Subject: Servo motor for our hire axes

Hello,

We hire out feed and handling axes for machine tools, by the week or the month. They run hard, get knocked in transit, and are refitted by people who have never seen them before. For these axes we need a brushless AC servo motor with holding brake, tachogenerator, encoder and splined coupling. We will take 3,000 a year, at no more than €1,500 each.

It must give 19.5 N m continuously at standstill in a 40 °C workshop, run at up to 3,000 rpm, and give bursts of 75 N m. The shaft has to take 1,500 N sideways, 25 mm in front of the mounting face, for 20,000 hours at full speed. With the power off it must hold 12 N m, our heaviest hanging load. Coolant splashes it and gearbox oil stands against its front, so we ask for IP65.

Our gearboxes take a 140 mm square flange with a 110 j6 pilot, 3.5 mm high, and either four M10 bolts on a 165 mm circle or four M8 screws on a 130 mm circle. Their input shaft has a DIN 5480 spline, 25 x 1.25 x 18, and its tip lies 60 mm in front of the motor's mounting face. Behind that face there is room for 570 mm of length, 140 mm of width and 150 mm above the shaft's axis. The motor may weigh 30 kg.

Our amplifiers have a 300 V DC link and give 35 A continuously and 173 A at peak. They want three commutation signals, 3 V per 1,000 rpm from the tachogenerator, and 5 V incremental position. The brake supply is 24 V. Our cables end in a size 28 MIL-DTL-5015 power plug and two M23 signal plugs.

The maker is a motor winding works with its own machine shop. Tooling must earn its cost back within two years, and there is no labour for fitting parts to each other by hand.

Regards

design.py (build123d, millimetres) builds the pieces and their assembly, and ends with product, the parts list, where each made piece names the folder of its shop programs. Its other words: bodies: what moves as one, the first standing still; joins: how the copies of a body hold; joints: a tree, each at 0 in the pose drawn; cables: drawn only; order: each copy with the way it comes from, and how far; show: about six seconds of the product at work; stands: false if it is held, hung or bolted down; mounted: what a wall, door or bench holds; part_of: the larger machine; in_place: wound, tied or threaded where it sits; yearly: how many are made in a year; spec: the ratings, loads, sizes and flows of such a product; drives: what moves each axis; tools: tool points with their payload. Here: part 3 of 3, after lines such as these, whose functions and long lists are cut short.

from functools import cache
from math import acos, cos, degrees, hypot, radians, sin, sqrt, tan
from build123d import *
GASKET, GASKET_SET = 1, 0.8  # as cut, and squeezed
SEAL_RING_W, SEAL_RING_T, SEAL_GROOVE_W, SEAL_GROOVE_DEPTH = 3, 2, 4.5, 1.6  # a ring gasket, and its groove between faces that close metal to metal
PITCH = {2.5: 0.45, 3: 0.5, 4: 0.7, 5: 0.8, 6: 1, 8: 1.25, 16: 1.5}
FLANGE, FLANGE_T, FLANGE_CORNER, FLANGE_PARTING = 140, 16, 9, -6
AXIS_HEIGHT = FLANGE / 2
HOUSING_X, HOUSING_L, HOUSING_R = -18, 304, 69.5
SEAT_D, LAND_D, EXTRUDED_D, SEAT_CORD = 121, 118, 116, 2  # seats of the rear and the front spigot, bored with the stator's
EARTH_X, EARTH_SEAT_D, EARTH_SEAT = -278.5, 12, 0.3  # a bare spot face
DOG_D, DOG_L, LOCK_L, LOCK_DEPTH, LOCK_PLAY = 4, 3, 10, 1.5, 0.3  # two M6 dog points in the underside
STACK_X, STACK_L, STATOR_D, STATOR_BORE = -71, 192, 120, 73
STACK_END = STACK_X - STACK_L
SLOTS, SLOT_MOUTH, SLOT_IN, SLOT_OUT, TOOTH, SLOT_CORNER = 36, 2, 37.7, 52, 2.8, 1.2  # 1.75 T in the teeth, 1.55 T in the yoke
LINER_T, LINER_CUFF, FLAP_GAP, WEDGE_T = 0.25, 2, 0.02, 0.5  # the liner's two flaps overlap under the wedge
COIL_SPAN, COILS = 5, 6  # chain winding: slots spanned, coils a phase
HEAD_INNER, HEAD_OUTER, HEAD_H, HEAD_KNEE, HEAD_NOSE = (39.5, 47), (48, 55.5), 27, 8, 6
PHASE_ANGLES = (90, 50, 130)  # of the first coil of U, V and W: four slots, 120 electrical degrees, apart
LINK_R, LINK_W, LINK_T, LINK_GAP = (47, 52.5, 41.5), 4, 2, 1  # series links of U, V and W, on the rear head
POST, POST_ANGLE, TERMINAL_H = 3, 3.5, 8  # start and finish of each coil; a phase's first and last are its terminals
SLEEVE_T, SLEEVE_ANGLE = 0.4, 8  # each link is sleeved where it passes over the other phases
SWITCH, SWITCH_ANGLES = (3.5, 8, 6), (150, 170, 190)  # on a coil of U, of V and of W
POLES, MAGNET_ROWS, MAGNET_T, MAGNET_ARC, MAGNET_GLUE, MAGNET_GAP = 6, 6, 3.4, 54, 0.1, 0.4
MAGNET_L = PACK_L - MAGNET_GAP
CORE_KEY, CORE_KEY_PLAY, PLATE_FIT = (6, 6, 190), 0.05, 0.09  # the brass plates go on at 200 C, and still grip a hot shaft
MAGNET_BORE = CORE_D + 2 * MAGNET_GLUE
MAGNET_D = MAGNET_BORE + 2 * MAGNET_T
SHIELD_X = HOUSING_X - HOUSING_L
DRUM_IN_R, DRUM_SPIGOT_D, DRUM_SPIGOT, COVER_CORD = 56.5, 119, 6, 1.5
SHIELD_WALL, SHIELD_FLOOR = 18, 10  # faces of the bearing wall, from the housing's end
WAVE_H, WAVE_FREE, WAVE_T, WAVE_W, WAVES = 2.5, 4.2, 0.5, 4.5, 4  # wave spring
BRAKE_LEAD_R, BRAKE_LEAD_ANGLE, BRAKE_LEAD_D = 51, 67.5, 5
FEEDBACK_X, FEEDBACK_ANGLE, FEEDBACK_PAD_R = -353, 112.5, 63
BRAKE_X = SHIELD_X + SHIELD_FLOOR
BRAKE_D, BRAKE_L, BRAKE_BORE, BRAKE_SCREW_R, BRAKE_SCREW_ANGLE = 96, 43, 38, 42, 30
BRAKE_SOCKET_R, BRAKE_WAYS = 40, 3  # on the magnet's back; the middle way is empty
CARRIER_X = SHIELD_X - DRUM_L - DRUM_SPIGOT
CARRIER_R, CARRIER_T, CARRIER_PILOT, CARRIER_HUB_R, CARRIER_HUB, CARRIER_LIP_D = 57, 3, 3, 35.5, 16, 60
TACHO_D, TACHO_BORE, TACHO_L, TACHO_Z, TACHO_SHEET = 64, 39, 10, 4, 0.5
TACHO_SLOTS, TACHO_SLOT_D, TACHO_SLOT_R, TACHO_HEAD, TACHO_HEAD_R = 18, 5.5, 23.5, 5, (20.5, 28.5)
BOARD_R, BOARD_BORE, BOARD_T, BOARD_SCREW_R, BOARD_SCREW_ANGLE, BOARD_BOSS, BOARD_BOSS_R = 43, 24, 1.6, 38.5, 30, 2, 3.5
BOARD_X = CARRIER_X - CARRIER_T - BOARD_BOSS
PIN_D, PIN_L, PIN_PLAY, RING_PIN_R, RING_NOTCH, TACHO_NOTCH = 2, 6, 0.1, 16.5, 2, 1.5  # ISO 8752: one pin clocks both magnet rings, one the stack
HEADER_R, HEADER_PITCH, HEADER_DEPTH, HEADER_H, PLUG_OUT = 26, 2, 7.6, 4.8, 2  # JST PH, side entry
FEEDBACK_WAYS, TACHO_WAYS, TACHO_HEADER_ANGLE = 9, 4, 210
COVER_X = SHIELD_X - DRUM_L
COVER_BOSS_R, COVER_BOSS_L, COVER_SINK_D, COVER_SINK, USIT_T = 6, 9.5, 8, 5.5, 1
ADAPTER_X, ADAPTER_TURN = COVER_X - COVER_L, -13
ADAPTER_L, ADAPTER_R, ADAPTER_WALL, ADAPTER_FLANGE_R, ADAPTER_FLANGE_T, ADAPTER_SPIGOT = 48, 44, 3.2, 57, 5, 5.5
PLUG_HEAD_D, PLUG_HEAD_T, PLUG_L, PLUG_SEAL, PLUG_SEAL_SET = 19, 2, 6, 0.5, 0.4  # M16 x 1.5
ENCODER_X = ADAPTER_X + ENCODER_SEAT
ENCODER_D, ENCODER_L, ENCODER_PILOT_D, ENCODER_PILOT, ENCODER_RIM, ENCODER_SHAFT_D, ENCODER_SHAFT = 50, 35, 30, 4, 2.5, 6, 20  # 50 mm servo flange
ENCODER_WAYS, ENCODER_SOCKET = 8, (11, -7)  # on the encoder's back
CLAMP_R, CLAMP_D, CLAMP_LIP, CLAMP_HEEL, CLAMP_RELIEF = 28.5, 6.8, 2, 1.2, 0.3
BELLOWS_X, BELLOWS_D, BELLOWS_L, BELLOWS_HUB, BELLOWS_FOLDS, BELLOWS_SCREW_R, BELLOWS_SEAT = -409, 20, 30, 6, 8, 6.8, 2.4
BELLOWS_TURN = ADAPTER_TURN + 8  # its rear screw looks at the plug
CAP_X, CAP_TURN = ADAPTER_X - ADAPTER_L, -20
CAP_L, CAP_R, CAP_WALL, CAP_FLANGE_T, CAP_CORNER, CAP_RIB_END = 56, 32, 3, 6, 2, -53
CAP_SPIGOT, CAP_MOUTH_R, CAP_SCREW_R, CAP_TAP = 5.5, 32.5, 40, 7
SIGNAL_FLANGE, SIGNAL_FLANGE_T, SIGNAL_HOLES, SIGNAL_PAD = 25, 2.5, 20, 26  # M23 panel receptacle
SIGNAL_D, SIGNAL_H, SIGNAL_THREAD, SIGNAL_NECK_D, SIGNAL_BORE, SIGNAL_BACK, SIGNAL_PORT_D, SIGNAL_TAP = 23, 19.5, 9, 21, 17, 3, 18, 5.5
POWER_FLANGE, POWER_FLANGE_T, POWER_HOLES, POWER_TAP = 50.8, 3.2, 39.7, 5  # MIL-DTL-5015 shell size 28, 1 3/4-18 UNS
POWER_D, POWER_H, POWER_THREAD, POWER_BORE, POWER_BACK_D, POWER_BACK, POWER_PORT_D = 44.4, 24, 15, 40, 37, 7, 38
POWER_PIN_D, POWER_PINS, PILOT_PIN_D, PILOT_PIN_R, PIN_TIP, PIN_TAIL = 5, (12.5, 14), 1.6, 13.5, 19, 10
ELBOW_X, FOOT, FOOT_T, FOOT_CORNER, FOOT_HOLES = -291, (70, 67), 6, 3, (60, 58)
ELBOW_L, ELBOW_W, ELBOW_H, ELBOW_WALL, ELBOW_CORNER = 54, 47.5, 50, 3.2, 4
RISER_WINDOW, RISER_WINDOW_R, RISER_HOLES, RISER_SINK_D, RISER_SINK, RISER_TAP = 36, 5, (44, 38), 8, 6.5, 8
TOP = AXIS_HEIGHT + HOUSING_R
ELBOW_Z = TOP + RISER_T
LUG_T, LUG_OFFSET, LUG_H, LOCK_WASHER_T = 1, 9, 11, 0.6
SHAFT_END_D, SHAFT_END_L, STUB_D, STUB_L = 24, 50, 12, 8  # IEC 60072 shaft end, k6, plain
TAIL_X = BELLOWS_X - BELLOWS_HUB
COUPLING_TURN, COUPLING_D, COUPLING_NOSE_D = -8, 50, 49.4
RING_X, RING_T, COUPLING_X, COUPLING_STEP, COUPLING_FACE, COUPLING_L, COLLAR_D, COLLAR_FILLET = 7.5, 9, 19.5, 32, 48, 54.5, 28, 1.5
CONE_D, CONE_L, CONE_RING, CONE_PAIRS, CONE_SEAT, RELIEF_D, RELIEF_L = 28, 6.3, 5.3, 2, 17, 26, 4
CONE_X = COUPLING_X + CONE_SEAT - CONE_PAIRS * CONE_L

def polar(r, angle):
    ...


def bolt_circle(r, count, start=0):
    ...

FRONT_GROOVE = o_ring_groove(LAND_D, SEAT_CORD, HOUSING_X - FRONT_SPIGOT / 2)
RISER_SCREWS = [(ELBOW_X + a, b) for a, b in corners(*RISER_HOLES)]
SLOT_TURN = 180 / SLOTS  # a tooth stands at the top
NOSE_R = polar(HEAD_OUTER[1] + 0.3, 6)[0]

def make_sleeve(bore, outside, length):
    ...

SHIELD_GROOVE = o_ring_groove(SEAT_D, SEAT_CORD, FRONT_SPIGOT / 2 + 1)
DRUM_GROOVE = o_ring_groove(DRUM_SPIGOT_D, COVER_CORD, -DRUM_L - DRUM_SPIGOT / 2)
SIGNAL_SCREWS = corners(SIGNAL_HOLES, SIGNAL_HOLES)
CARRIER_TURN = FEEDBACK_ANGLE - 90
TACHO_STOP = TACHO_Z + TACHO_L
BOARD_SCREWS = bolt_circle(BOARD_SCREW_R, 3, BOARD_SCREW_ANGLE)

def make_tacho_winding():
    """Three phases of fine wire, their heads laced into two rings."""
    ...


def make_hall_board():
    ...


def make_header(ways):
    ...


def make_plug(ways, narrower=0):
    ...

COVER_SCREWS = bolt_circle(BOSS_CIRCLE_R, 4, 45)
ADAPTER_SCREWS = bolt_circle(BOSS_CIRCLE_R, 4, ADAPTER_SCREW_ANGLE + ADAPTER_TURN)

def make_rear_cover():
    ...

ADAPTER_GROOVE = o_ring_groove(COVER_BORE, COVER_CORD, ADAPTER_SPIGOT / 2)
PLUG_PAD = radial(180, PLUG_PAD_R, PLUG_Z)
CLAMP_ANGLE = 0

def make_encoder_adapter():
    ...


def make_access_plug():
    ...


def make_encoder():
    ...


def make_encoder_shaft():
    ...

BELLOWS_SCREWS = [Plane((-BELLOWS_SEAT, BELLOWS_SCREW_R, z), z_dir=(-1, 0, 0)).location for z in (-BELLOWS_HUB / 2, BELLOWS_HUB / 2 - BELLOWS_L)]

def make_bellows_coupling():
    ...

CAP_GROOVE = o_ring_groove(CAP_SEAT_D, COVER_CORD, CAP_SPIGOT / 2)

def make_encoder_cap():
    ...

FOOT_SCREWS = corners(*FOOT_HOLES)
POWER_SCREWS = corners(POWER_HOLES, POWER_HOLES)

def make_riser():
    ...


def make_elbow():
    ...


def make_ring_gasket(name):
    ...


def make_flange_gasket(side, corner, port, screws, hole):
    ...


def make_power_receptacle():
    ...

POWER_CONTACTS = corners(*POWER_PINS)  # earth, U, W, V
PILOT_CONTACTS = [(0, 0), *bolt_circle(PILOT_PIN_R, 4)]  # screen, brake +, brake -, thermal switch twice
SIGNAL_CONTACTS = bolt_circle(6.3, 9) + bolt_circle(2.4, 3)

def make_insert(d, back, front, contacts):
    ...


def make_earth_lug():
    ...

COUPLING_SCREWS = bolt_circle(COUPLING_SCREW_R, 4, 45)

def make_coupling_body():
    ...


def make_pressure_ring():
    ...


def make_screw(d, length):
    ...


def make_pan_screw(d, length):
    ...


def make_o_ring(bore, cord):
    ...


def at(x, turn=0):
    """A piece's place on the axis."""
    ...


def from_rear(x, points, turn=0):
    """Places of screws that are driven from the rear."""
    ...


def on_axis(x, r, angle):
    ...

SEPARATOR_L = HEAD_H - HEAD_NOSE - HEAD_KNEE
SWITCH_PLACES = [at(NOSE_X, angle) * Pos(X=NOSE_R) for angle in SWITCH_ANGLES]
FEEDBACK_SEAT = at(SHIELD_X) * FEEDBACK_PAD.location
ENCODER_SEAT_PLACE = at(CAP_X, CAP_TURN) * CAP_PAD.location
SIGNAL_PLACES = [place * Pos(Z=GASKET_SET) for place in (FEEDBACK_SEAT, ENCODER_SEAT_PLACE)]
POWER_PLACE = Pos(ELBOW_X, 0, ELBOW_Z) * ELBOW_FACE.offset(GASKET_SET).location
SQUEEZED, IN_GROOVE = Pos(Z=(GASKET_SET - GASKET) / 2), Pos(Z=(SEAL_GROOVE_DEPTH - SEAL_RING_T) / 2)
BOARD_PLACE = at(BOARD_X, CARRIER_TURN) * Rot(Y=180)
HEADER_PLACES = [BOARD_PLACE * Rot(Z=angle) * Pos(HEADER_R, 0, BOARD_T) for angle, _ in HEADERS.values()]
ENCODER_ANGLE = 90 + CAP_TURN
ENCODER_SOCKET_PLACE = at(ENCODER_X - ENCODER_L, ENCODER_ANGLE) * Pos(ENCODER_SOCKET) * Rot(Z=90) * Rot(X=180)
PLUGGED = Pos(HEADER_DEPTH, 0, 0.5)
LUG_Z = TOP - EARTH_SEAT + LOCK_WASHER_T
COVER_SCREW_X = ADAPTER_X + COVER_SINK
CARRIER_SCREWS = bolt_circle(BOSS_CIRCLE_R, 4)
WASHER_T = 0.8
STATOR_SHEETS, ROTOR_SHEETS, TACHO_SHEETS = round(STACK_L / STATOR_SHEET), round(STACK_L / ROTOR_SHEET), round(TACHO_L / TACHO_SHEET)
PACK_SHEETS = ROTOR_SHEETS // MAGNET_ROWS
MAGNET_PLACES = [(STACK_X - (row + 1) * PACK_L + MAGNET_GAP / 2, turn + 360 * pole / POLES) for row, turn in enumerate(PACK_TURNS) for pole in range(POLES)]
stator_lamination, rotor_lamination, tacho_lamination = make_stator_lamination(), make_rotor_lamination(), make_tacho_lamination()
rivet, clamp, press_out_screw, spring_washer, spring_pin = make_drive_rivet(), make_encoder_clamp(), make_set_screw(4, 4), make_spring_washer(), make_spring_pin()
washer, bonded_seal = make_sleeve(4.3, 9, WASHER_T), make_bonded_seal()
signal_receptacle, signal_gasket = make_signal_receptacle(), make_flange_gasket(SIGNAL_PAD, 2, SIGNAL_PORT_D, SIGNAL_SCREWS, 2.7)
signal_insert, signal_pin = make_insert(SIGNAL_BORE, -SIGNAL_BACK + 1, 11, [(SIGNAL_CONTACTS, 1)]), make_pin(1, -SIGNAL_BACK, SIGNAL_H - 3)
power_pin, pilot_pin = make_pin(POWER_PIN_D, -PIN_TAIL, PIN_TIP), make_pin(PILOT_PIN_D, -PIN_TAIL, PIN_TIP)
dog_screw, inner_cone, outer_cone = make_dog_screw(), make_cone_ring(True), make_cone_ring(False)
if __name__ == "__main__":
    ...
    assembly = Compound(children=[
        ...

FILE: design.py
        *[at(CARRIER_X + TACHO_STOP - (k + 1) * TACHO_SHEET, CARRIER_TURN) * tacho_lamination for k in range(TACHO_SHEETS)],  # Tacho lamination
        at(CARRIER_X + TACHO_Z, CARRIER_TURN) * make_tacho_winding(),  # Tacho winding-1
        *[place * washer for place in from_rear(CARRIER_X - CARRIER_T, CARRIER_SCREWS)],  # Carrier washer
        *[place * make_screw(4, 12) for place in from_rear(CARRIER_X - CARRIER_T - WASHER_T, CARRIER_SCREWS)],  # Carrier screw
        BOARD_PLACE * make_hall_board(),  # Hall board-1
        *[BOARD_PLACE * Pos(x, y, BOARD_T) * make_screw(3, 6) for x, y in BOARD_SCREWS],  # Board screw
        HEADER_PLACES[0] * make_header(FEEDBACK_WAYS),  # Feedback header-1
        HEADER_PLACES[1] * make_header(TACHO_WAYS),  # Tacho header-1
        HEADER_PLACES[0] * PLUGGED * make_plug(FEEDBACK_WAYS),  # Feedback plug-1
        HEADER_PLACES[1] * PLUGGED * make_plug(TACHO_WAYS),  # Tacho plug-1
        at(SHIELD_X + sum(DRUM_GROOVE[1:]) / 2) * make_o_ring(DRUM_GROOVE[0], COVER_CORD),  # Cover O-ring-1
        at(COVER_X) * make_rear_cover(),  # Rear cover-1
        *[place * bonded_seal for place in from_rear(COVER_SCREW_X, COVER_SCREWS)],  # Bonded seal
        *[place * make_screw(4, 35) for place in from_rear(COVER_SCREW_X - USIT_T, COVER_SCREWS)],  # Cover screw
        at(ADAPTER_X + sum(ADAPTER_GROOVE[1:]) / 2) * make_o_ring(ADAPTER_GROOVE[0], COVER_CORD),  # Adapter O-ring-1
        at(ADAPTER_X, ADAPTER_TURN) * make_encoder_adapter(),  # Encoder adapter-1
        *[place * make_screw(4, 12) for place in from_rear(ADAPTER_X - ADAPTER_FLANGE_T, ADAPTER_SCREWS)],  # Adapter screw
        at(ADAPTER_X, ADAPTER_TURN) * PLUG_PAD.location * Pos(Z=(PLUG_SEAL_SET - PLUG_SEAL) / 2) * make_sleeve(16, PLUG_HEAD_D, PLUG_SEAL),  # Plug seal-1
        at(ADAPTER_X, ADAPTER_TURN) * PLUG_PAD.location * Pos(Z=PLUG_SEAL_SET) * make_access_plug(),  # Access plug-1
        at(BELLOWS_X, BELLOWS_TURN) * make_bellows_coupling(),  # Bellows coupling-1
        *[at(BELLOWS_X, BELLOWS_TURN) * place * make_screw(2.5, 8) for place in BELLOWS_SCREWS],  # Bellows screw
        at(ENCODER_X) * make_encoder(),  # Encoder-1
        at(ENCODER_X) * make_encoder_shaft(),  # Encoder shaft-1
        ENCODER_SOCKET_PLACE * make_header(ENCODER_WAYS),  # Encoder socket-1
        ENCODER_SOCKET_PLACE * PLUGGED * make_plug(ENCODER_WAYS),  # Encoder plug-1

        *[at(ENCODER_X, ADAPTER_TURN + CLAMP_ANGLE + 120 * k) * Pos(X=CLAMP_R) * clamp for k in range(3)],  # Encoder clamp
        *[place * make_screw(3, 10) for place in from_rear(ENCODER_X - ENCODER_RIM - CLAMP_LIP, bolt_circle(CLAMP_R, 3, CLAMP_ANGLE), ADAPTER_TURN)],  # Clamp screw
        at(CAP_X + sum(CAP_GROOVE[1:]) / 2) * make_o_ring(CAP_GROOVE[0], COVER_CORD),  # Cap O-ring-1
        at(CAP_X, CAP_TURN) * make_encoder_cap(),  # Encoder cap-1
        *[place * make_screw(3, 12) for place in from_rear(CAP_X - CAP_FLANGE_T, bolt_circle(CAP_SCREW_R, 4, 45), CAP_TURN)],  # Cap screw
        *[place * SQUEEZED * signal_gasket for place in (FEEDBACK_SEAT, ENCODER_SEAT_PLACE)],  # Signal gasket
        *[place * signal_receptacle for place in SIGNAL_PLACES],  # Signal receptacle
        *[place * signal_insert for place in SIGNAL_PLACES],  # Signal insert
        *[place * Pos(p) * signal_pin for place in SIGNAL_PLACES for p in SIGNAL_CONTACTS],  # Signal pin
        *[place * Pos(x, y, SIGNAL_FLANGE_T) * make_pan_screw(2.5, 8) for place in SIGNAL_PLACES for x, y in SIGNAL_SCREWS],  # Signal screw
        Pos(ELBOW_X, 0, TOP) * IN_GROOVE * make_ring_gasket("riser"),  # Riser gasket-1
        Pos(ELBOW_X, 0, TOP) * make_riser(),  # Riser-1
        *[Pos(x, y, ELBOW_Z - RISER_SINK) * make_screw(4, 12) for x, y in RISER_SCREWS],  # Riser screw
        Pos(EARTH_X, 0, TOP - EARTH_SEAT) * make_sleeve(5.3, 10, LOCK_WASHER_T),  # Earth washer-1
        Pos(EARTH_X, 0, LUG_Z) * make_earth_lug(),  # Earth lug-1
        Pos(EARTH_X, 0, LUG_Z + LUG_T) * make_screw(5, 10),  # Earth screw-1
        Pos(ELBOW_X, 0, ELBOW_Z - SEAL_GROOVE_DEPTH) * IN_GROOVE * make_ring_gasket("elbow"),  # Elbow gasket-1
        Pos(ELBOW_X, 0, ELBOW_Z) * make_elbow(),  # Elbow-1
        *[Pos(ELBOW_X + x, y, ELBOW_Z + FOOT_T) * make_screw(5, 16) for x, y in FOOT_SCREWS],  # Elbow screw
        POWER_PLACE * Pos(Z=-GASKET_SET) * SQUEEZED * make_flange_gasket(ELBOW_W, 3, POWER_PORT_D, POWER_SCREWS, 3.2),  # Power gasket-1
        POWER_PLACE * make_power_receptacle(),  # Power receptacle-1
        POWER_PLACE * make_insert(POWER_BACK_D - 3, -POWER_BACK, 6, [(POWER_CONTACTS, POWER_PIN_D), (PILOT_CONTACTS, PILOT_PIN_D)]),  # Power insert-1
        *[POWER_PLACE * Pos(p) * power_pin for p in POWER_CONTACTS],  # Power pin
        *[POWER_PLACE * Pos(p) * pilot_pin for p in PILOT_CONTACTS],  # Pilot pin
        *[POWER_PLACE * Pos(x, y, POWER_FLANGE_T) * make_pan_screw(3, 8) for x, y in POWER_SCREWS],  # Power screw
        at(RING_X, COUPLING_TURN) * make_pressure_ring(),  # Pressure ring-1
        *[at(CONE_X + k * CONE_L) * inner_cone for k in range(CONE_PAIRS)],  # Inner cone ring
        *[at(CONE_X + k * CONE_L) * outer_cone for k in range(CONE_PAIRS)],  # Outer cone ring
        at(COUPLING_X, COUPLING_TURN) * make_coupling_body(),  # Coupling body-1
        *[at(COUPLING_X + COUPLING_FACE, COUPLING_TURN) * Pos(p) * make_screw(6, 60) for p in COUPLING_SCREWS],  # Coupling screw
    ])


# ================================================================ product
def copies(name, count, first=1):
    return [f"{name}-{k}" for k in range(first, first + count)]


def put(names, way, travel):
    return {"put": names if isinstance(names, list) else [names], "from": list(way), "travel": travel}


def stacked(sheets):
    return [{"put": sheets[:1]}, *[put(sheet, REAR, 2) for sheet in sheets[1:]]]


def outward(angle):
    return [0, *polar(1, angle)]


def point(place, *offset):
    return list((place * Pos(*offset)).position)


def lead(d, colour, *points):
    return {"d": d, "finish": f"{colour} plastic", "through": [["frame", list(p), list(way)] for p, way in points]}


def feedback_lead(colour, pin, place):
    """From its pin, along the drum and through the carrier's notch, side by side with the others, into the plug."""
    back = outward(FEEDBACK_ANGLE + 180)
    way = [(FEEDBACK_X - 14, 51.5, 1.1, REAR), (CARRIER_X - 1, 51.5, 1.1, REAR), (BOARD_X - 4.3, 43, 1.7, back), (BOARD_X - 4.3, PLUG_R, HEADER_PITCH, back)]
    return lead(1, colour, (point(SIGNAL_PLACES[0], *pin, -SIGNAL_BACK), back), *[(point(at(x, FEEDBACK_ANGLE), r, place * pitch, 0), heading) for x, r, pitch, heading in way])


def tacho_lead(colour, side):
    """From the winding's head, under the board and round its rim into the plug."""
    out, back = outward(TACHO_LEAD_ANGLE), outward(TACHO_LEAD_ANGLE + 180)
    way = [(CARRIER_X + TACHO_Z - TACHO_HEAD, 26, (-0.6, *out[1:])), (BOARD_X + 1, 33, out), (BOARD_X + 1, BOARD_R, out),
           (BOARD_X - 2.2, BOARD_R + 3.2, REAR), (BOARD_X - 5.4, BOARD_R, back), (BOARD_X - 4.3, PLUG_R, back)]
    return lead(1, colour, *[(point(at(x, TACHO_LEAD_ANGLE), r, side, 0), heading) for x, r, heading in way])


def terminal(phase, finish=False):
    """The post at a phase's start, or at its finish, and its angle."""
    angle = PHASE_ANGLES[phase] + (POST_ANGLE - 360 / COILS if finish else -POST_ANGLE)
    return on_axis(PHASE_PLANE, LINK_R[phase], angle), angle


def phase_lead(colour, tail, phase, y, lean):
    """From its pin round the back of the elbow, which gives the slack to draw the receptacle out, and down the slot to its post."""
    return lead(4.6, colour, (tail, REAR), ((LOOP_X + 2, y, tail[2] - 20), DOWN), ((PHASE_PLANE, y, TOP - 7), (0, lean / 6, -1)), (terminal(phase)[0], (0, lean, -1)))


def pilot_way(tail, y, rise, slot_y):
    """A thin lead's way round the elbow and down the slot, behind the phase leads."""
    z = tail[2] + rise
    return [(tail, REAR), ((ELBOW_X + 4, y, z), REAR), ((LOOP_X, slot_y, z - 14), DOWN), ((PILOT_PLANE, slot_y, TOP - 6), DOWN)]


def brake_lead(colour, way, side):
    """On through the shield's wall, along the brake and over its back into the plug."""
    along = [(SHIELD_X + SHIELD_WALL, BRAKE_LEAD_R, 0.85, REAR), (BRAKE_X - 2, BRAKE_LEAD_R, 0.85, REAR), (BRAKE_PLUG_X, BRAKE_LEAD_R + 2.5, HEADER_PITCH, REAR),
             (BRAKE_PLUG_X - 5.5, BRAKE_LEAD_R - 3, HEADER_PITCH, outward(BRAKE_LEAD_ANGLE + 180)), (BRAKE_PLUG_X, BRAKE_SOCKET_R + HEADER_H / 2, HEADER_PITCH, FRONT)]
    return lead(1.6, colour, *way, *[(point(at(x, BRAKE_LEAD_ANGLE), r, side * apart, 0), heading) for x, r, apart, heading in along])


def round_head(x, r, angle):
    return on_axis(x, r, angle), outward(angle + 90)


def switch_tail(k, side):
    return point(SWITCH_PLACES[k], SWITCH[0] / 2, 2 * side, -SWITCH[2] / 2)


def made(folder, material, finish, **more):
    return {"folder": folder, "material": material, "finish": finish, **more}


def bought(name, material, finish, grams, **more):
    return {"bought": name, "material": material, "finish": finish, "grams": grams, **more}


def stretched_o_ring(seat_groove, rubber, grams):
    """The stock size next below the groove's bottom; it is drawn as fitted, stretched by about 1%."""
    return bought(f"O-ring {int(seat_groove[0])} x {COVER_CORD} {rubber}, greased", f"rubber {rubber}", "black rubber", grams)


def rotor_pack(k):
    magnets = zip(MAGNETS[k * POLES:], MAGNET_PLACES[k * POLES:(k + 1) * POLES])
    return {"group": f"pack {k + 1}", "steps": [*stacked(PACKS[k]), *[put(magnet, outward(angle), 10) for magnet, (_, angle) in magnets]]}


def screw(size, finish="blackened steel", standard="ISO4762"):
    return {"bought": f"{standard} {size}", "material": "steel", "finish": finish}


FRONT, REAR, UP, DOWN = (1, 0, 0), (-1, 0, 0), (0, 0, 1), (0, 0, -1)
PAINT = "black paint"  # RAL 9005
BRAKE = "spring-applied holding brake 20 N m, at least 15.6 N m hot and worn, 24 V 24 W, 96 x 43"
ENCODER = "incremental encoder 2500 lines, 5 V 0.5 W, 50 mm servo flange, 6 mm shaft"
POWER_SOCKET = "power receptacle in a MIL-DTL-5015 shell of size 28, 4 x 60 A + 5 x 13 A, 500 V, snap-in crimp contacts, earth contact bonded to the shell"
SIGNAL_SOCKET = "M23 panel receptacle, 12 pins, 7 A"
CONES = "cone clamping element 24 x 28 x 6.3"
MAGNET_RING = "six-pole SmCo magnet ring 37.5 x 30 x 12, grade SmCo5 of 0.85 T, in a stainless sleeve, notched under a north pole"
MAGNET_WIRE = "enamelled copper wire 0.9 mm, class F, nine strands in hand, six coils of five turns, their ends glass-taped"
SLEEVING = f"varnished glass sleeving 4 x {SLEEVE_T}, class F"
FRONT_BALL_BEARING = "deep groove ball bearing 6306-2RS C3 30 x 72 x 19"
REAR_BALL_BEARING = "deep groove ball bearing 6205-2RS C3 25 x 52 x 15"
STATOR, ROTOR, TACHO = copies("Stator lamination", STATOR_SHEETS), copies("Rotor lamination", ROTOR_SHEETS), copies("Tacho lamination", TACHO_SHEETS)
LINERS, WEDGES, MAGNETS = copies("Slot liner", SLOTS), copies("Slot wedge", SLOTS), copies("Magnet", POLES * MAGNET_ROWS)
WINDINGS, SWITCHES = ["Winding U-1", "Winding V-1", "Winding W-1"], copies("Thermal switch", 3)
SLEEVES = [copies(f"Link sleeve {phase}", COILS - 1) for phase in "UVW"]
PACKS = [ROTOR[k * PACK_SHEETS:(k + 1) * PACK_SHEETS] for k in range(MAGNET_ROWS)]
BRAKE_PARTS = ["Brake magnet-1", "Brake coil-1", "Brake armature-1", "Brake counter plate-1", "Brake disc-1", "Brake hub-1", "Brake socket-1", *copies("Brake spacer", 3), *copies("Brake spring", 6)]
POWER_PARTS = ["Power receptacle-1", "Power insert-1", *copies("Power pin", 4), *copies("Pilot pin", 5)]
SIGNAL_PARTS = [[f"Signal receptacle-{k + 1}", f"Signal insert-{k + 1}", *copies("Signal pin", 12, 1 + 12 * k)] for k in range(2)]
CONE_PARTS = [[f"Inner cone ring-{k + 1}", f"Outer cone ring-{k + 1}"] for k in range(CONE_PAIRS)]
PLUG_ANGLE = 180 + ADAPTER_TURN
CLAMP_ANGLES = [ADAPTER_TURN + CLAMP_ANGLE + 120 * k for k in range(3)]
TACHO_LEAD_ANGLE = 180 - TACHO_HEADER_ANGLE + CARRIER_TURN
ENCODER_LOOP = [(6, 16, -36, 140), (-8, 20, -42, 190), (-19, 8, -46, 270), (-6, -3, -45, 0)]
PLUG_R = HEADER_R + HEADER_DEPTH + PLUG_OUT
FEEDBACK_PINS = sorted(SIGNAL_CONTACTS[:FEEDBACK_WAYS], key=lambda pin: -pin[1])
FEEDBACK_COLOURS = ("blue", "red", "yellow", "green", "orange", "black", "brown", "grey", "white")
PHASE_PLANE, PILOT_PLANE, LOOP_X = STACK_END - HEAD_H - TERMINAL_H + 2, STACK_END - HEAD_H - TERMINAL_H - 1.5, ELBOW_X - 13
ROTOR_TRAVEL = STACK_X - TAIL_X + 10
SWITCH_LEAD_R, BRAKE_PLUG_X = NOSE_R + SWITCH[0] / 2, BRAKE_X - BRAKE_L - HEADER_DEPTH - PLUG_OUT
TAILS = [point(POWER_PLACE, x, y, -PIN_TAIL) for x, y in POWER_CONTACTS]
PILOT_TAILS = [point(POWER_PLACE, x, y, -PIN_TAIL) for x, y in PILOT_CONTACTS]

product = {
    "name": "Brushless AC servo motor, 140 mm flange, 19.5 N m, with brake, tachogenerator and encoder",
    "yearly": 3000,
    "pieces": {
        "Housing": made("housing", "aluminium 6063-T6", PAINT),
        "Front flange": made("front_flange", "aluminium A356", "aluminium"),
        "Rear shield": made("rear_shield", "aluminium A356", PAINT),
        "Rear cover": made("rear_cover", "aluminium A380", PAINT),
        "Encoder adapter": made("encoder_adapter", "aluminium A380", PAINT),
        "Encoder cap": made("encoder_cap", "aluminium A380", PAINT),
        "Elbow": made("elbow", "aluminium A380", PAINT),
        "Riser": made("riser", "aluminium 6063-T6", PAINT),
        "Rating plate": made("rating_plate", "aluminium 5052-H32", "aluminium"),
        "Bearing retainer": made("bearing_retainer", "mild steel S235", "zinc steel"),
        "Stator lamination": made("stator_lamination", "electrical steel M400-50A", "steel"),
        "Rotor lamination": made("rotor_lamination", "steel DC01", "steel"),
        "Tacho lamination": made("tacho_lamination", "electrical steel M400-50A", "steel"),
        "Shaft": made("shaft", "steel C45", "steel"),
        "Balancing plate": made("balancing_plate", "brass C360", "brass"),
        "Tacho carrier": made("tacho_carrier", "aluminium A380", "aluminium"),
        "Tacho hub": made("tacho_hub", "free-cutting steel 11SMnPb30", "blackened steel"),
        "Hall board": made("hall_board", "FR4", "green"),
        "Coupling body": made("coupling_body", "alloy steel 42CrMo4", "steel"),
        "Pressure ring": made("pressure_ring", "steel C45", "steel"),
        "Riser gasket": made("riser_gasket", "rubber FKM", "black rubber"),
        "Elbow gasket": made("elbow_gasket", "rubber FKM", "black rubber"),
        "Power gasket": bought("flange gasket for MIL-DTL-5015 shell 28, 1 mm NBR", "rubber NBR", "black rubber", 1.5),
        "Signal gasket": bought("flange gasket for M23 receptacles, 1 mm NBR", "rubber NBR", "black rubber", 0.5),
        "Winding U": bought(MAGNET_WIRE + ", phase U", "copper", "copper", 850),
        "Winding V": bought(MAGNET_WIRE + ", phase V", "copper", "copper", 850),
        "Winding W": bought(MAGNET_WIRE + ", phase W", "copper", "copper", 850),
        **{f"Link sleeve {phase}": bought(SLEEVING, "glass fibre", "#d8c48a plastic", 0.3, flexible=True) for phase in "UVW"},
        "Phase separator": bought(f"aramid paper strip {LINER_T} x {SEPARATOR_L}", "aramid paper", "#e8dfc0 plastic", 1, flexible=True),
        "Tacho winding": bought("enamelled copper wire 0.5 mm, three phases of 63 turns wound in place, 3 V per 1000 rpm between two phases", "copper", "copper", 20),
        "Slot liner": bought(f"aramid paper slot liner {LINER_T} x {STACK_L + 2 * LINER_CUFF}", "aramid paper", "#e8dfc0 plastic", 1.5, flexible=True),
        "Slot wedge": bought(f"glass-polyester slot wedge {WEDGE_T} x 3.8 x {STACK_L + 2 * LINER_CUFF}", "polyester", "#8a5a2b plastic", 0.7),
        "Thermal switch": bought("bimetal thermal switch 140 C, normally closed, 24 V 1 A", "steel", "white plastic", 0.7),
        "Magnet": bought(f"SmCo magnet segment {MAGNET_BORE:g} x {MAGNET_D:g} x {MAGNET_L:g}, {MAGNET_ARC} degrees, grade Sm2Co17 of 1.08 T", "samarium cobalt", "nickel", 29),
        "Rotor band": bought("resin-filled glass banding tape 0.5 mm, wound in place", "glass fibre", "#c9b36a plastic", 40),
        "Front bearing outer": bought(FRONT_BALL_BEARING, "bearing steel", "steel", 245),
        "Front bearing inner": bought(FRONT_BALL_BEARING, "bearing steel", "steel", 105),
        "Rear bearing outer": {"bought": REAR_BALL_BEARING, "material": "bearing steel", "finish": "steel"},
        "Rear bearing inner": {"bought": REAR_BALL_BEARING, "material": "bearing steel", "finish": "steel"},
        "Wave spring": bought(f"wave spring for 52 mm bearings, free height {WAVE_FREE}, 150 N at {WAVE_H}", "spring steel", "blackened steel", 2, flexible=True),
        "Bearing circlip": bought("circlip DIN 471 30 x 1.5", "spring steel", "blackened steel", 3, flexible=True),
        "Hub circlip": bought("circlip DIN 471 20 x 1.2", "spring steel", "blackened steel", 1.3, flexible=True),
        "Key": bought("parallel key DIN 6885 A 6 x 6 x 14", "steel", "steel", 3.5),
        "Core key": bought(f"key steel DIN 6880 6 x 6, {CORE_KEY[2]} long", "steel", "steel", 53),
        "Clocking pin": bought(f"spring pin ISO 8752 {PIN_D} x {PIN_L}", "spring steel", "blackened steel", 0.1),
        "Shaft seal": bought("radial shaft seal DIN 3760 A 30 x 50 x 7 FKM", "rubber FKM", "#5a3526 rubber", 12),
        "Flange O-ring": {"bought": f"ORING {FRONT_GROOVE[0]:g}x{SEAT_CORD}", "material": "rubber FKM"},
        "Shield O-ring": {"bought": f"ORING {SHIELD_GROOVE[0]:g}x{SEAT_CORD}", "material": "rubber FKM"},
        "Cover O-ring": stretched_o_ring(DRUM_GROOVE, "FKM", 1.2),
        "Adapter O-ring": stretched_o_ring(ADAPTER_GROOVE, "NBR", 0.6),
        "Cap O-ring": stretched_o_ring(CAP_GROOVE, "NBR", 0.5),
        "Brake magnet": bought(BRAKE, "steel", "zinc steel", 840),
        "Brake coil": bought(BRAKE, "copper", "copper", 250),
        "Brake armature": bought(BRAKE, "steel", "steel", 225),
        "Brake counter plate": bought(BRAKE, "steel", "steel", 185),
        "Brake disc": bought(BRAKE, "friction lining", "#4a4036 plastic", 45),
        "Brake hub": bought(BRAKE, "steel", "steel", 78),
        "Brake socket": bought(BRAKE, "PBT-GF30", "white plastic", 0.3),
        "Brake plug": bought("keyed crimp plug, two poles at 4 mm, 3 A, 125 C", "PBT-GF30", "white plastic", 0.3),
        "Brake spacer": bought(BRAKE, "steel", "steel", 2),
        "Brake spring": bought(BRAKE, "spring steel", "steel", 2.4),
        "Tacho magnet ring": bought(MAGNET_RING, "samarium cobalt", "nickel", 40),
        "Tacho magnet sleeve": bought(MAGNET_RING, "stainless steel", "steel", 3),
        "Commutation magnet": bought("six-pole ferrite magnet ring 37.5 x 22 x 4, magnetised on its face, notched behind a north pole", "ferrite", "dark grey plastic", 14),
        "Feedback header": bought("JST S9B-PH header, 9 ways", "PA6", "white plastic", 0.8),
        "Tacho header": bought("JST S4B-PH header, 4 ways", "PA6", "white plastic", 0.4),
        "Feedback plug": bought("JST PHR-9 keyed plug", "PA6", "white plastic", 0.5),
        "Tacho plug": bought("JST PHR-4 keyed plug", "PA6", "white plastic", 0.3),
        "Encoder": bought(ENCODER, "aluminium", "aluminium", 150),
        "Encoder shaft": bought(ENCODER, "stainless steel", "steel", 10),
        "Encoder socket": bought(ENCODER, "PA6", "white plastic", 0.7),
        "Encoder plug": bought("JST PHR-8 keyed plug", "PA6", "white plastic", 0.5),
        "Encoder clamp": bought("servo flange clamp for M3, with a heel", "steel", "zinc steel", 1),
        "Bellows coupling": bought("bellows coupling 20 x 30, bores 8 and 6, with clamping hubs, 0.25 sideways and 0.5 along", "stainless steel", "steel", 16, threads=[
            {"male": False, "d": 2.5, "pitch": PITCH[2.5], "from": point(place, 0, 0, -BELLOWS_SEAT - 0.4), "to": point(place, 0, 0, -9)} for place in BELLOWS_SCREWS]),
        "Plug seal": bought("flat sealing ring 16 x 19 x 0.5", "rubber NBR", "black rubber", 0.1),
        "Access plug": bought("slotted blanking plug M16 x 1.5", "brass", PAINT, 13, threads=[{"male": True, "d": 16, "pitch": 1.5, "from": [0, 0, 0], "to": [0, 0, -PLUG_L]}]),
        "Power receptacle": bought(POWER_SOCKET, "aluminium", "nickel", 50),
        "Power insert": bought(POWER_SOCKET, "PBT-GF30", "#3c4038 plastic", 16),
        "Power pin": bought(POWER_SOCKET, "brass", "silver", 5),
        "Pilot pin": bought(POWER_SOCKET, "brass", "silver", 0.5),
        "Signal receptacle": bought(SIGNAL_SOCKET, "brass", "nickel", 24),
        "Signal insert": bought(SIGNAL_SOCKET, "PBT-GF30", "black plastic", 4),
        "Signal pin": bought(SIGNAL_SOCKET, "brass", "gold", 0.1),
        "Earth lug": bought("ring cable lug M5, 6 mm2, 90 degrees", "copper", "tin", 3),
        "Earth washer": bought("serrated lock washer DIN 6798 A 5.3", "spring steel", "zinc steel", 0.3),
        "Lead guard": bought("aramid paper strip 0.5 x 11", "aramid paper", "#e8dfc0 plastic", 0.5, flexible=True),
        "Lead sleeve": bought("silicone sleeving 4 x 0.55, 9 long", "silicone", "red rubber", 0.1),
        "Inner cone ring": bought(CONES, "steel", "steel", 4),
        "Outer cone ring": bought(CONES, "steel", "steel", 4),
        "Drive rivet": bought("round head grooved pin ISO 8746 2 x 4", "steel", "blackened steel", 0.2),
        "Bonded seal": bought("bonded sealing washer M4, 4 x 7 x 1, NBR lip in a steel ring", "rubber NBR", "zinc steel", 0.2),
        "Carrier washer": {"bought": "ISO7089 M4"},
        "Shield washer": bought("spring washer DIN 7980 6", "spring steel", PAINT, 0.6),
        "Set screw": {"bought": "ISO4026 M4x4"},
        "Press-out screw": screw("M4x4", standard="ISO4026"),
        "Stator screw": bought("dog point set screw ISO 4028 M6 x 10", "steel", "blackened steel", 1.3, threads=[{"male": True, "d": 6, "pitch": PITCH[6], "from": [0, 0, 0], "to": [0, 0, DOG_L - LOCK_L]}]),
        # The earth screw goes in dry. The others are set in thread locker, which also seals the press-out and stator screws; it isn't drawn
        "Flange screw": screw("M6x25"), "Shield screw": screw("M6x20", PAINT), "Coupling screw": screw("M6x60"),
        "Brake screw": screw("M5x50"), "Elbow screw": screw("M5x16", PAINT), "Earth screw": screw("M5x10", "zinc steel"),
        "Retainer screw": screw("M4x12"), "Cover screw": screw("M4x35"), "Carrier screw": screw("M4x12"), "Adapter screw": screw("M4x12"), "Riser screw": screw("M4x12"),
        "Board screw": screw("M3x6"), "Clamp screw": screw("M3x10"), "Cap screw": screw("M3x12"), "Bellows screw": screw("M2.5x8"),
        "Power screw": screw("M3x8", PAINT, "ISO7045"), "Signal screw": screw("M2.5x8", PAINT, "ISO7045"),
    },
    "bodies": {
        "frame": ["Housing-1"],
        "rotor": [
            "Shaft-1", "Core key-1", *ROTOR, *copies("Balancing plate", 2), *MAGNETS, "Rotor band-1", "Front bearing inner-1", "Rear bearing inner-1", "Bearing circlip-1",
            "Key-1", "Brake hub-1", "Brake disc-1", "Hub circlip-1", "Tacho hub-1", "Clocking pin-1", "Tacho magnet ring-1", "Tacho magnet sleeve-1", "Commutation magnet-1", "Set screw-1",
            "Bellows coupling-1", *copies("Bellows screw", 2), "Encoder shaft-1", "Pressure ring-1", *sum(CONE_PARTS, []), "Coupling body-1", *copies("Coupling screw", 4)],
    },
    "joins": [
        *[[a, b, "glue"] for stack in (STATOR, *PACKS) for a, b in zip(stack, stack[1:])],  # baked with bonding varnish: no seam shorts the sheets
        *[[sheet, "Housing-1", "press"] for sheet in STATOR],  # shrunk
        *[[liner, piece, "glue"] for liner, wedge in zip(LINERS, WEDGES) for piece in (STATOR[0], wedge)],  # dip varnish
        *[[winding, LINERS[round((angle - SLOT_TURN) * SLOTS / 360 + COIL_SPAN / 2)], "glue"] for winding, angle in zip(WINDINGS, PHASE_ANGLES)],
        *[[piece, winding, "glue"] for winding, switch, sleeves in zip(WINDINGS, SWITCHES, SLEEVES) for piece in (switch, *sleeves)],
        *[[separator, WINDINGS[0], "glue"] for separator in copies("Phase separator", 2)],
        ["Lead guard-1", "Housing-1", "glue"], ["Lead sleeve-1", "Rear shield-1", "press"],
        *[[piece, "Shaft-1", "press"] for piece in (*copies("Balancing plate", 2), "Front bearing inner-1", "Rear bearing inner-1")],
        *[[sheet, "Shaft-1", "glue"] for sheet in ROTOR],  # retaining compound takes up the play of seat and key
        *[[magnet, PACKS[k // POLES][PACK_SHEETS // 2], "glue"] for k, magnet in enumerate(MAGNETS)],
        ["Rotor band-1", MAGNETS[0], "glue"],
        ["Shaft seal-1", "Front flange-1", "press"],
        *[[rivet, "Housing-1", "press"] for rivet in copies("Drive rivet", 2)],
        *[[sheet, "Tacho carrier-1", "glue"] for sheet in TACHO],
        ["Tacho winding-1", TACHO[0], "glue"], ["Tacho magnet ring-1", "Tacho hub-1", "glue"], ["Commutation magnet-1", "Tacho hub-1", "glue"],
        ["Clocking pin-1", "Tacho hub-1", "press"], ["Clocking pin-2", "Tacho carrier-1", "press"],
        ["Feedback header-1", "Hall board-1", "solder"], ["Tacho header-1", "Hall board-1", "solder"],
        ["Feedback plug-1", "Feedback header-1", "press"], ["Tacho plug-1", "Tacho header-1", "press"],  # friction locks, pulled by hand
        ["Brake plug-1", "Brake socket-1", "press"], ["Encoder plug-1", "Encoder socket-1", "press"],
        ["Bellows coupling-1", "Shaft-1", "clamp"], ["Bellows coupling-1", "Encoder shaft-1", "clamp"],
        *[[clamp, "Encoder-1", "clamp"] for clamp in copies("Encoder clamp", 3)],
        *[[inner, "Shaft-1", "press"] for inner, _ in CONE_PARTS], *[[outer, "Coupling body-1", "press"] for _, outer in CONE_PARTS],  # they slide in, and the screws, at 10 N m, wedge them tight for 120 N m
        *[[piece, insert, "press"] for shell, insert, *pins in (POWER_PARTS, *SIGNAL_PARTS) for piece in (shell, *pins)],
    ],
    "joints": [{"name": "shaft", "type": "hinge", "on": "frame", "moves": "rotor", "at": [0, 0, AXIS_HEIGHT], "axis": list(FRONT)}],
    # The peak allows for saturation at 173 A. The brake holds 20 N m new, and 15.6 N m hot and worn: a hanging axis is sized to 12 N m.
    "drives": [{"joint": "shaft", "by": ["Winding U-1", "Magnet-1"], "rated": 19.5, "peak": 85, "speed": 3000 * 6, "brake": True}],
    "tools": [{"on": "Coupling body-1", "at": [COUPLING_X + COUPLING_L, 0, AXIS_HEIGHT], "payload_kg": 0}],
    # The amplifier in the cabinet feeds and fuses every rail, and holds the stop circuit: a stop cuts the phases and the brake's 24 V.
    #   300 V link, 35 A, 173 A peak   power pins U, V, W -> 6 mm2 leads -> windings -> star point
    #   protective earth               earth pin and shell -> 6 mm2 lead -> lug on the housing's bare spot face; riser and elbow lie bare on bare
    #   24 V, 1 A, brake output        two pilot pins -> 0.5 mm2 leads through the shield's wall -> plug -> brake coil
    #   24 V, 10 mA, monitor input     two pilot pins -> 0.5 mm2 leads -> three thermal switches in series; the middle pin takes the screen to the earth lug
    #   15 V, 55 mA, feedback input    first M23 receptacle -> nine cores -> J1 of the Hall board; J2 -> four cores -> tachogenerator
    #   5 V, 100 mA, position input    second M23 receptacle -> eight cores -> plug -> encoder
    "cables": [
        lead(4.6, "green", (TAILS[0], REAR), ((EARTH_X - 5, 13.5, TAILS[0][2] - 17), DOWN), ((EARTH_X, LUG_OFFSET, LUG_Z + LUG_H), DOWN)),
        lead(1.6, "green", (PILOT_TAILS[0], REAR), ((ELBOW_X + 2, 0, TOP + 29), DOWN), ((EARTH_X, LUG_OFFSET - 2.5, LUG_Z + LUG_H), (0, 0.5, -1))),
        phase_lead("black", TAILS[1], 0, 2, 0), phase_lead("brown", TAILS[3], 1, 9, 1.3), phase_lead("grey", TAILS[2], 2, -8, -0.8),
        lead(4.6, "white", *[(post, outward(angle - 82)) for post, angle in (terminal(phase, finish=True) for phase in (2, 0, 1))]),
        brake_lead("red", pilot_way(PILOT_TAILS[2], 8, 1.5, 12.5), 1), brake_lead("blue", pilot_way(PILOT_TAILS[1], 18, 0, 15), -1),
        lead(1.4, "yellow", *pilot_way(PILOT_TAILS[3], -16, 0, -14), round_head(PILOT_PLANE, SWITCH_LEAD_R, 120), (switch_tail(0, -1), FRONT)),
        *[lead(1.4, "yellow", (switch_tail(k, 1), REAR), round_head(PHASE_PLANE, SWITCH_LEAD_R, SWITCH_ANGLES[k] + 10), (switch_tail(k + 1, -1), FRONT)) for k in range(2)],
        lead(1.4, "yellow", *pilot_way(PILOT_TAILS[4], -12, 0, -12), *[round_head(PILOT_PLANE, SWITCH_LEAD_R - 3, angle) for angle in (120, 150, 180)], (switch_tail(2, 1), FRONT)),
        *[feedback_lead(colour, pin, k - FEEDBACK_WAYS // 2) for k, (colour, pin) in enumerate(zip(FEEDBACK_COLOURS, FEEDBACK_PINS))],
        *[tacho_lead(colour, (k - 1.5) * HEADER_PITCH) for k, colour in enumerate(("black", "brown", "grey", "white"))],
        lead(3.5, "grey", (point(ENCODER_SOCKET_PLACE * PLUGGED, PLUG_OUT, 0, 2), outward(ENCODER_ANGLE + 90)),  # its loop lets the cap stand 60 off for plugging; its cores aren't drawn apart
             *[(point(at(CAP_X + z, ENCODER_ANGLE), x, y, 0), outward(ENCODER_ANGLE + heading)) for x, y, z, heading in ENCODER_LOOP],
             (point(SIGNAL_PLACES[1], 0, 0, -SIGNAL_BACK), outward(ENCODER_ANGLE))),
    ],
    "order": [
        *stacked(STATOR), put(LINERS, REAR, STACK_L + 10),
        *[{"put": [winding], "in_place": "wound"} for winding in WINDINGS],  # wound on formers and drawn in through the slot mouths
        {"put": sum(SLEEVES, []), "in_place": "threaded"}, {"put": copies("Phase separator", 2), "in_place": "threaded"}, put(WEDGES, REAR, STACK_L + 35),
        *[put(switch, outward(angle), 10) for switch, angle in zip(SWITCHES, SWITCH_ANGLES)],  # the leads, with their contacts crimped on, are brazed to the posts before the varnish
        {"group": "housing", "steps": [{"put": ["Housing-1"]}, put("Stator screw-1", DOWN, 15)]},
        put("@housing", FRONT, HOUSING_L), put("Stator screw-2", DOWN, 15), put("Lead guard-1", UP, 15),  # it goes on hot, its dog in the stack's notch
        {"group": "front shield", "steps": [
            {"put": ["Front flange-1"]}, put(["Front bearing outer-1", "Front bearing inner-1"], REAR, 25), put("Bearing retainer-1", REAR, 10),
            put(copies("Retainer screw", 3), REAR, 25), put(copies("Press-out screw", 3), FRONT, 20), put("Flange O-ring-1", REAR, 20)]},
        *[rotor_pack(k) for k in range(MAGNET_ROWS)],
        {"group": "coupling", "steps": [{"put": ["Coupling body-1"]}, *[put(pair, REAR, CONE_SEAT + 5) for pair in CONE_PARTS[::-1]]]},
        {"group": "rotor", "steps": [
            {"put": ["Shaft-1"]}, put("Balancing plate-1", REAR, ROTOR_TRAVEL), put("Core key-1", UP, 10),  # both plates go on hot, the packs slide
            *[put(f"@pack {k + 1}", REAR, ROTOR_TRAVEL) for k in range(MAGNET_ROWS)], put("Balancing plate-2", REAR, ROTOR_TRAVEL), {"put": ["Rotor band-1"], "in_place": "wound"},
            put(["Rear bearing outer-1", "Rear bearing inner-1"], REAR, 145), put("Key-1", UP, 10),
            put("@front shield", FRONT, 100), put("Bearing circlip-1", FRONT, 80), put("Shaft seal-1", FRONT, 75),
            # The shaft is still backed from behind, so no force of seating the coupling goes through a bearing or the encoder.
            put("Pressure ring-1", FRONT, 55), put("@coupling", FRONT, 45), put(copies("Coupling screw", 4), FRONT, 70)]},
        put("@rotor", FRONT, 420), put(copies("Flange screw", 8), FRONT, 40),
        {"group": "rear shield", "steps": [{"put": ["Rear shield-1"]}, put("Lead sleeve-1", FRONT, 12), put("Wave spring-1", FRONT, 25), put("Shield O-ring-1", FRONT, 35), put("Cover O-ring-1", REAR, 10)]},
        # The brake's pigtail is passed through the sleeve on the bench, and its contacts up the slot before the shield is pushed home.
        put("@rear shield", REAR, 145), put(copies("Shield washer", 8), REAR, 10), put(copies("Shield screw", 8), REAR, 25),
        put("Signal gasket-1", outward(FEEDBACK_ANGLE), 10), put(SIGNAL_PARTS[0], outward(FEEDBACK_ANGLE), 15), put(copies("Signal screw", 4), outward(FEEDBACK_ANGLE), 30),
        put(BRAKE_PARTS, REAR, 120), put(copies("Brake screw", 3), REAR, 80), put("Hub circlip-1", REAR, 105), put("Brake plug-1", REAR, 35),

        {"group": "tacho rotor", "steps": [{"put": ["Tacho hub-1"]}, put("Clocking pin-1", REAR, 20), put(["Tacho magnet ring-1", "Tacho magnet sleeve-1"], FRONT, 20), put("Commutation magnet-1", REAR, 15)]},
        put("@tacho rotor", REAR, 75), put("Set screw-1", UP, 10),
        {"group": "tacho stack", "steps": [*stacked(TACHO), {"put": ["Tacho winding-1"], "in_place": "wound"}]},
        {"group": "tacho stator", "steps": [{"put": ["Tacho carrier-1"]}, put("Clocking pin-2", outward(FEEDBACK_ANGLE), 10), put("@tacho stack", REAR, 30)]},
        put("@tacho stator", REAR, 75), put(copies("Carrier washer", 4), REAR, 10), put(copies("Carrier screw", 4), REAR, 20),
        {"group": "board", "steps": [{"put": ["Hall board-1"]}, put(["Feedback header-1", "Tacho header-1"], REAR, 10)]},
        put("@board", REAR, 50), put(copies("Board screw", 3), REAR, 15),
        put("Feedback plug-1", outward(FEEDBACK_ANGLE), 8), put("Tacho plug-1", outward(TACHO_LEAD_ANGLE), 8),
        # Key, flat and pins bring the signals within 3 degrees of the poles. Here the motor is spun, and the carrier trimmed against the winding's voltage.
        put("Bellows coupling-1", REAR, 15), put("Bellows screw-1", outward(180 + BELLOWS_TURN), 15),
        put("Rear cover-1", REAR, 65), put(copies("Bonded seal", 4), REAR, 10), put(copies("Cover screw", 4), REAR, 45),
        {"group": "adapter", "steps": [{"put": ["Encoder adapter-1"]}, put("Adapter O-ring-1", FRONT, 10)]},
        put("@adapter", REAR, 35), put(copies("Adapter screw", 4), REAR, 50),
        put(["Encoder-1", "Encoder shaft-1", "Encoder socket-1"], REAR, 40), put("Bellows screw-2", outward(180 + BELLOWS_TURN), 55),
        *[{"put": [clamp], "path": [[0, *polar(2, angle)], [-40, 0, 0]]} for clamp, angle in zip(copies("Encoder clamp", 3), CLAMP_ANGLES)],
        put(copies("Clamp screw", 3), REAR, 45), put("Plug seal-1", outward(PLUG_ANGLE), 10), put("Access plug-1", outward(PLUG_ANGLE), 20),
        {"group": "cap", "steps": [  # both signal receptacles come with their pigtail, whose plug goes in through the port
            {"put": ["Encoder cap-1"]}, put("Cap O-ring-1", FRONT, 10), put("Signal gasket-2", outward(ENCODER_ANGLE), 15),
            put(SIGNAL_PARTS[1], outward(ENCODER_ANGLE), 20), put(copies("Signal screw", 4, 5), outward(ENCODER_ANGLE), 30)]},
        put("Encoder plug-1", outward(ENCODER_ANGLE + 90), 8), put("@cap", REAR, 45), put(copies("Cap screw", 4), REAR, 65),
        put("Earth washer-1", UP, 10), put("Earth lug-1", UP, 15), put("Earth screw-1", UP, 20), put("Riser gasket-1", UP, 20), put("Riser-1", UP, 20), put(copies("Riser screw", 4), UP, 20),
        put("Elbow gasket-1", UP, 10), put("Elbow-1", UP, 20), put(copies("Elbow screw", 4), UP, 65),
        # The leads' slack lets the receptacle stand 25 off the elbow; there their contacts snap into the insert.
        put("Power gasket-1", FRONT, 10), put(POWER_PARTS, FRONT, 20), put(copies("Power screw", 4), FRONT, 35),
        put("Rating plate-1", UP, 10), put(copies("Drive rivet", 2), UP, 10),
    ],
    "show": [{"move": {"shaft": 90}, "seconds": 1}, {"move": {"shaft": -180}, "seconds": 1.5}, {"move": {"shaft": 1080}, "seconds": 3.5}],
    "stands": False,
    "mounted": ["Front flange-1"],
    "part_of": "machine tool axis",
    "spec": {
        "grams": 25000,  # 24.25 kg of motor, an estimate, and the coupling
        "ip": 65,
        "size": [COUPLING_X + COUPLING_L - CAP_X + CAP_L, FLANGE, None],
        "mates": [["Front flange-1", "PCD 165"], ["Front flange-1", "PCD 130"]],
        "loads": [{"joint": "shaft", "newton_metres": 19.5}, {"on": "Shaft-1", "newtons": 1500, "way": list(DOWN), "at": [SHAFT_END_L / 2, 0, AXIS_HEIGHT]}],
    },
}
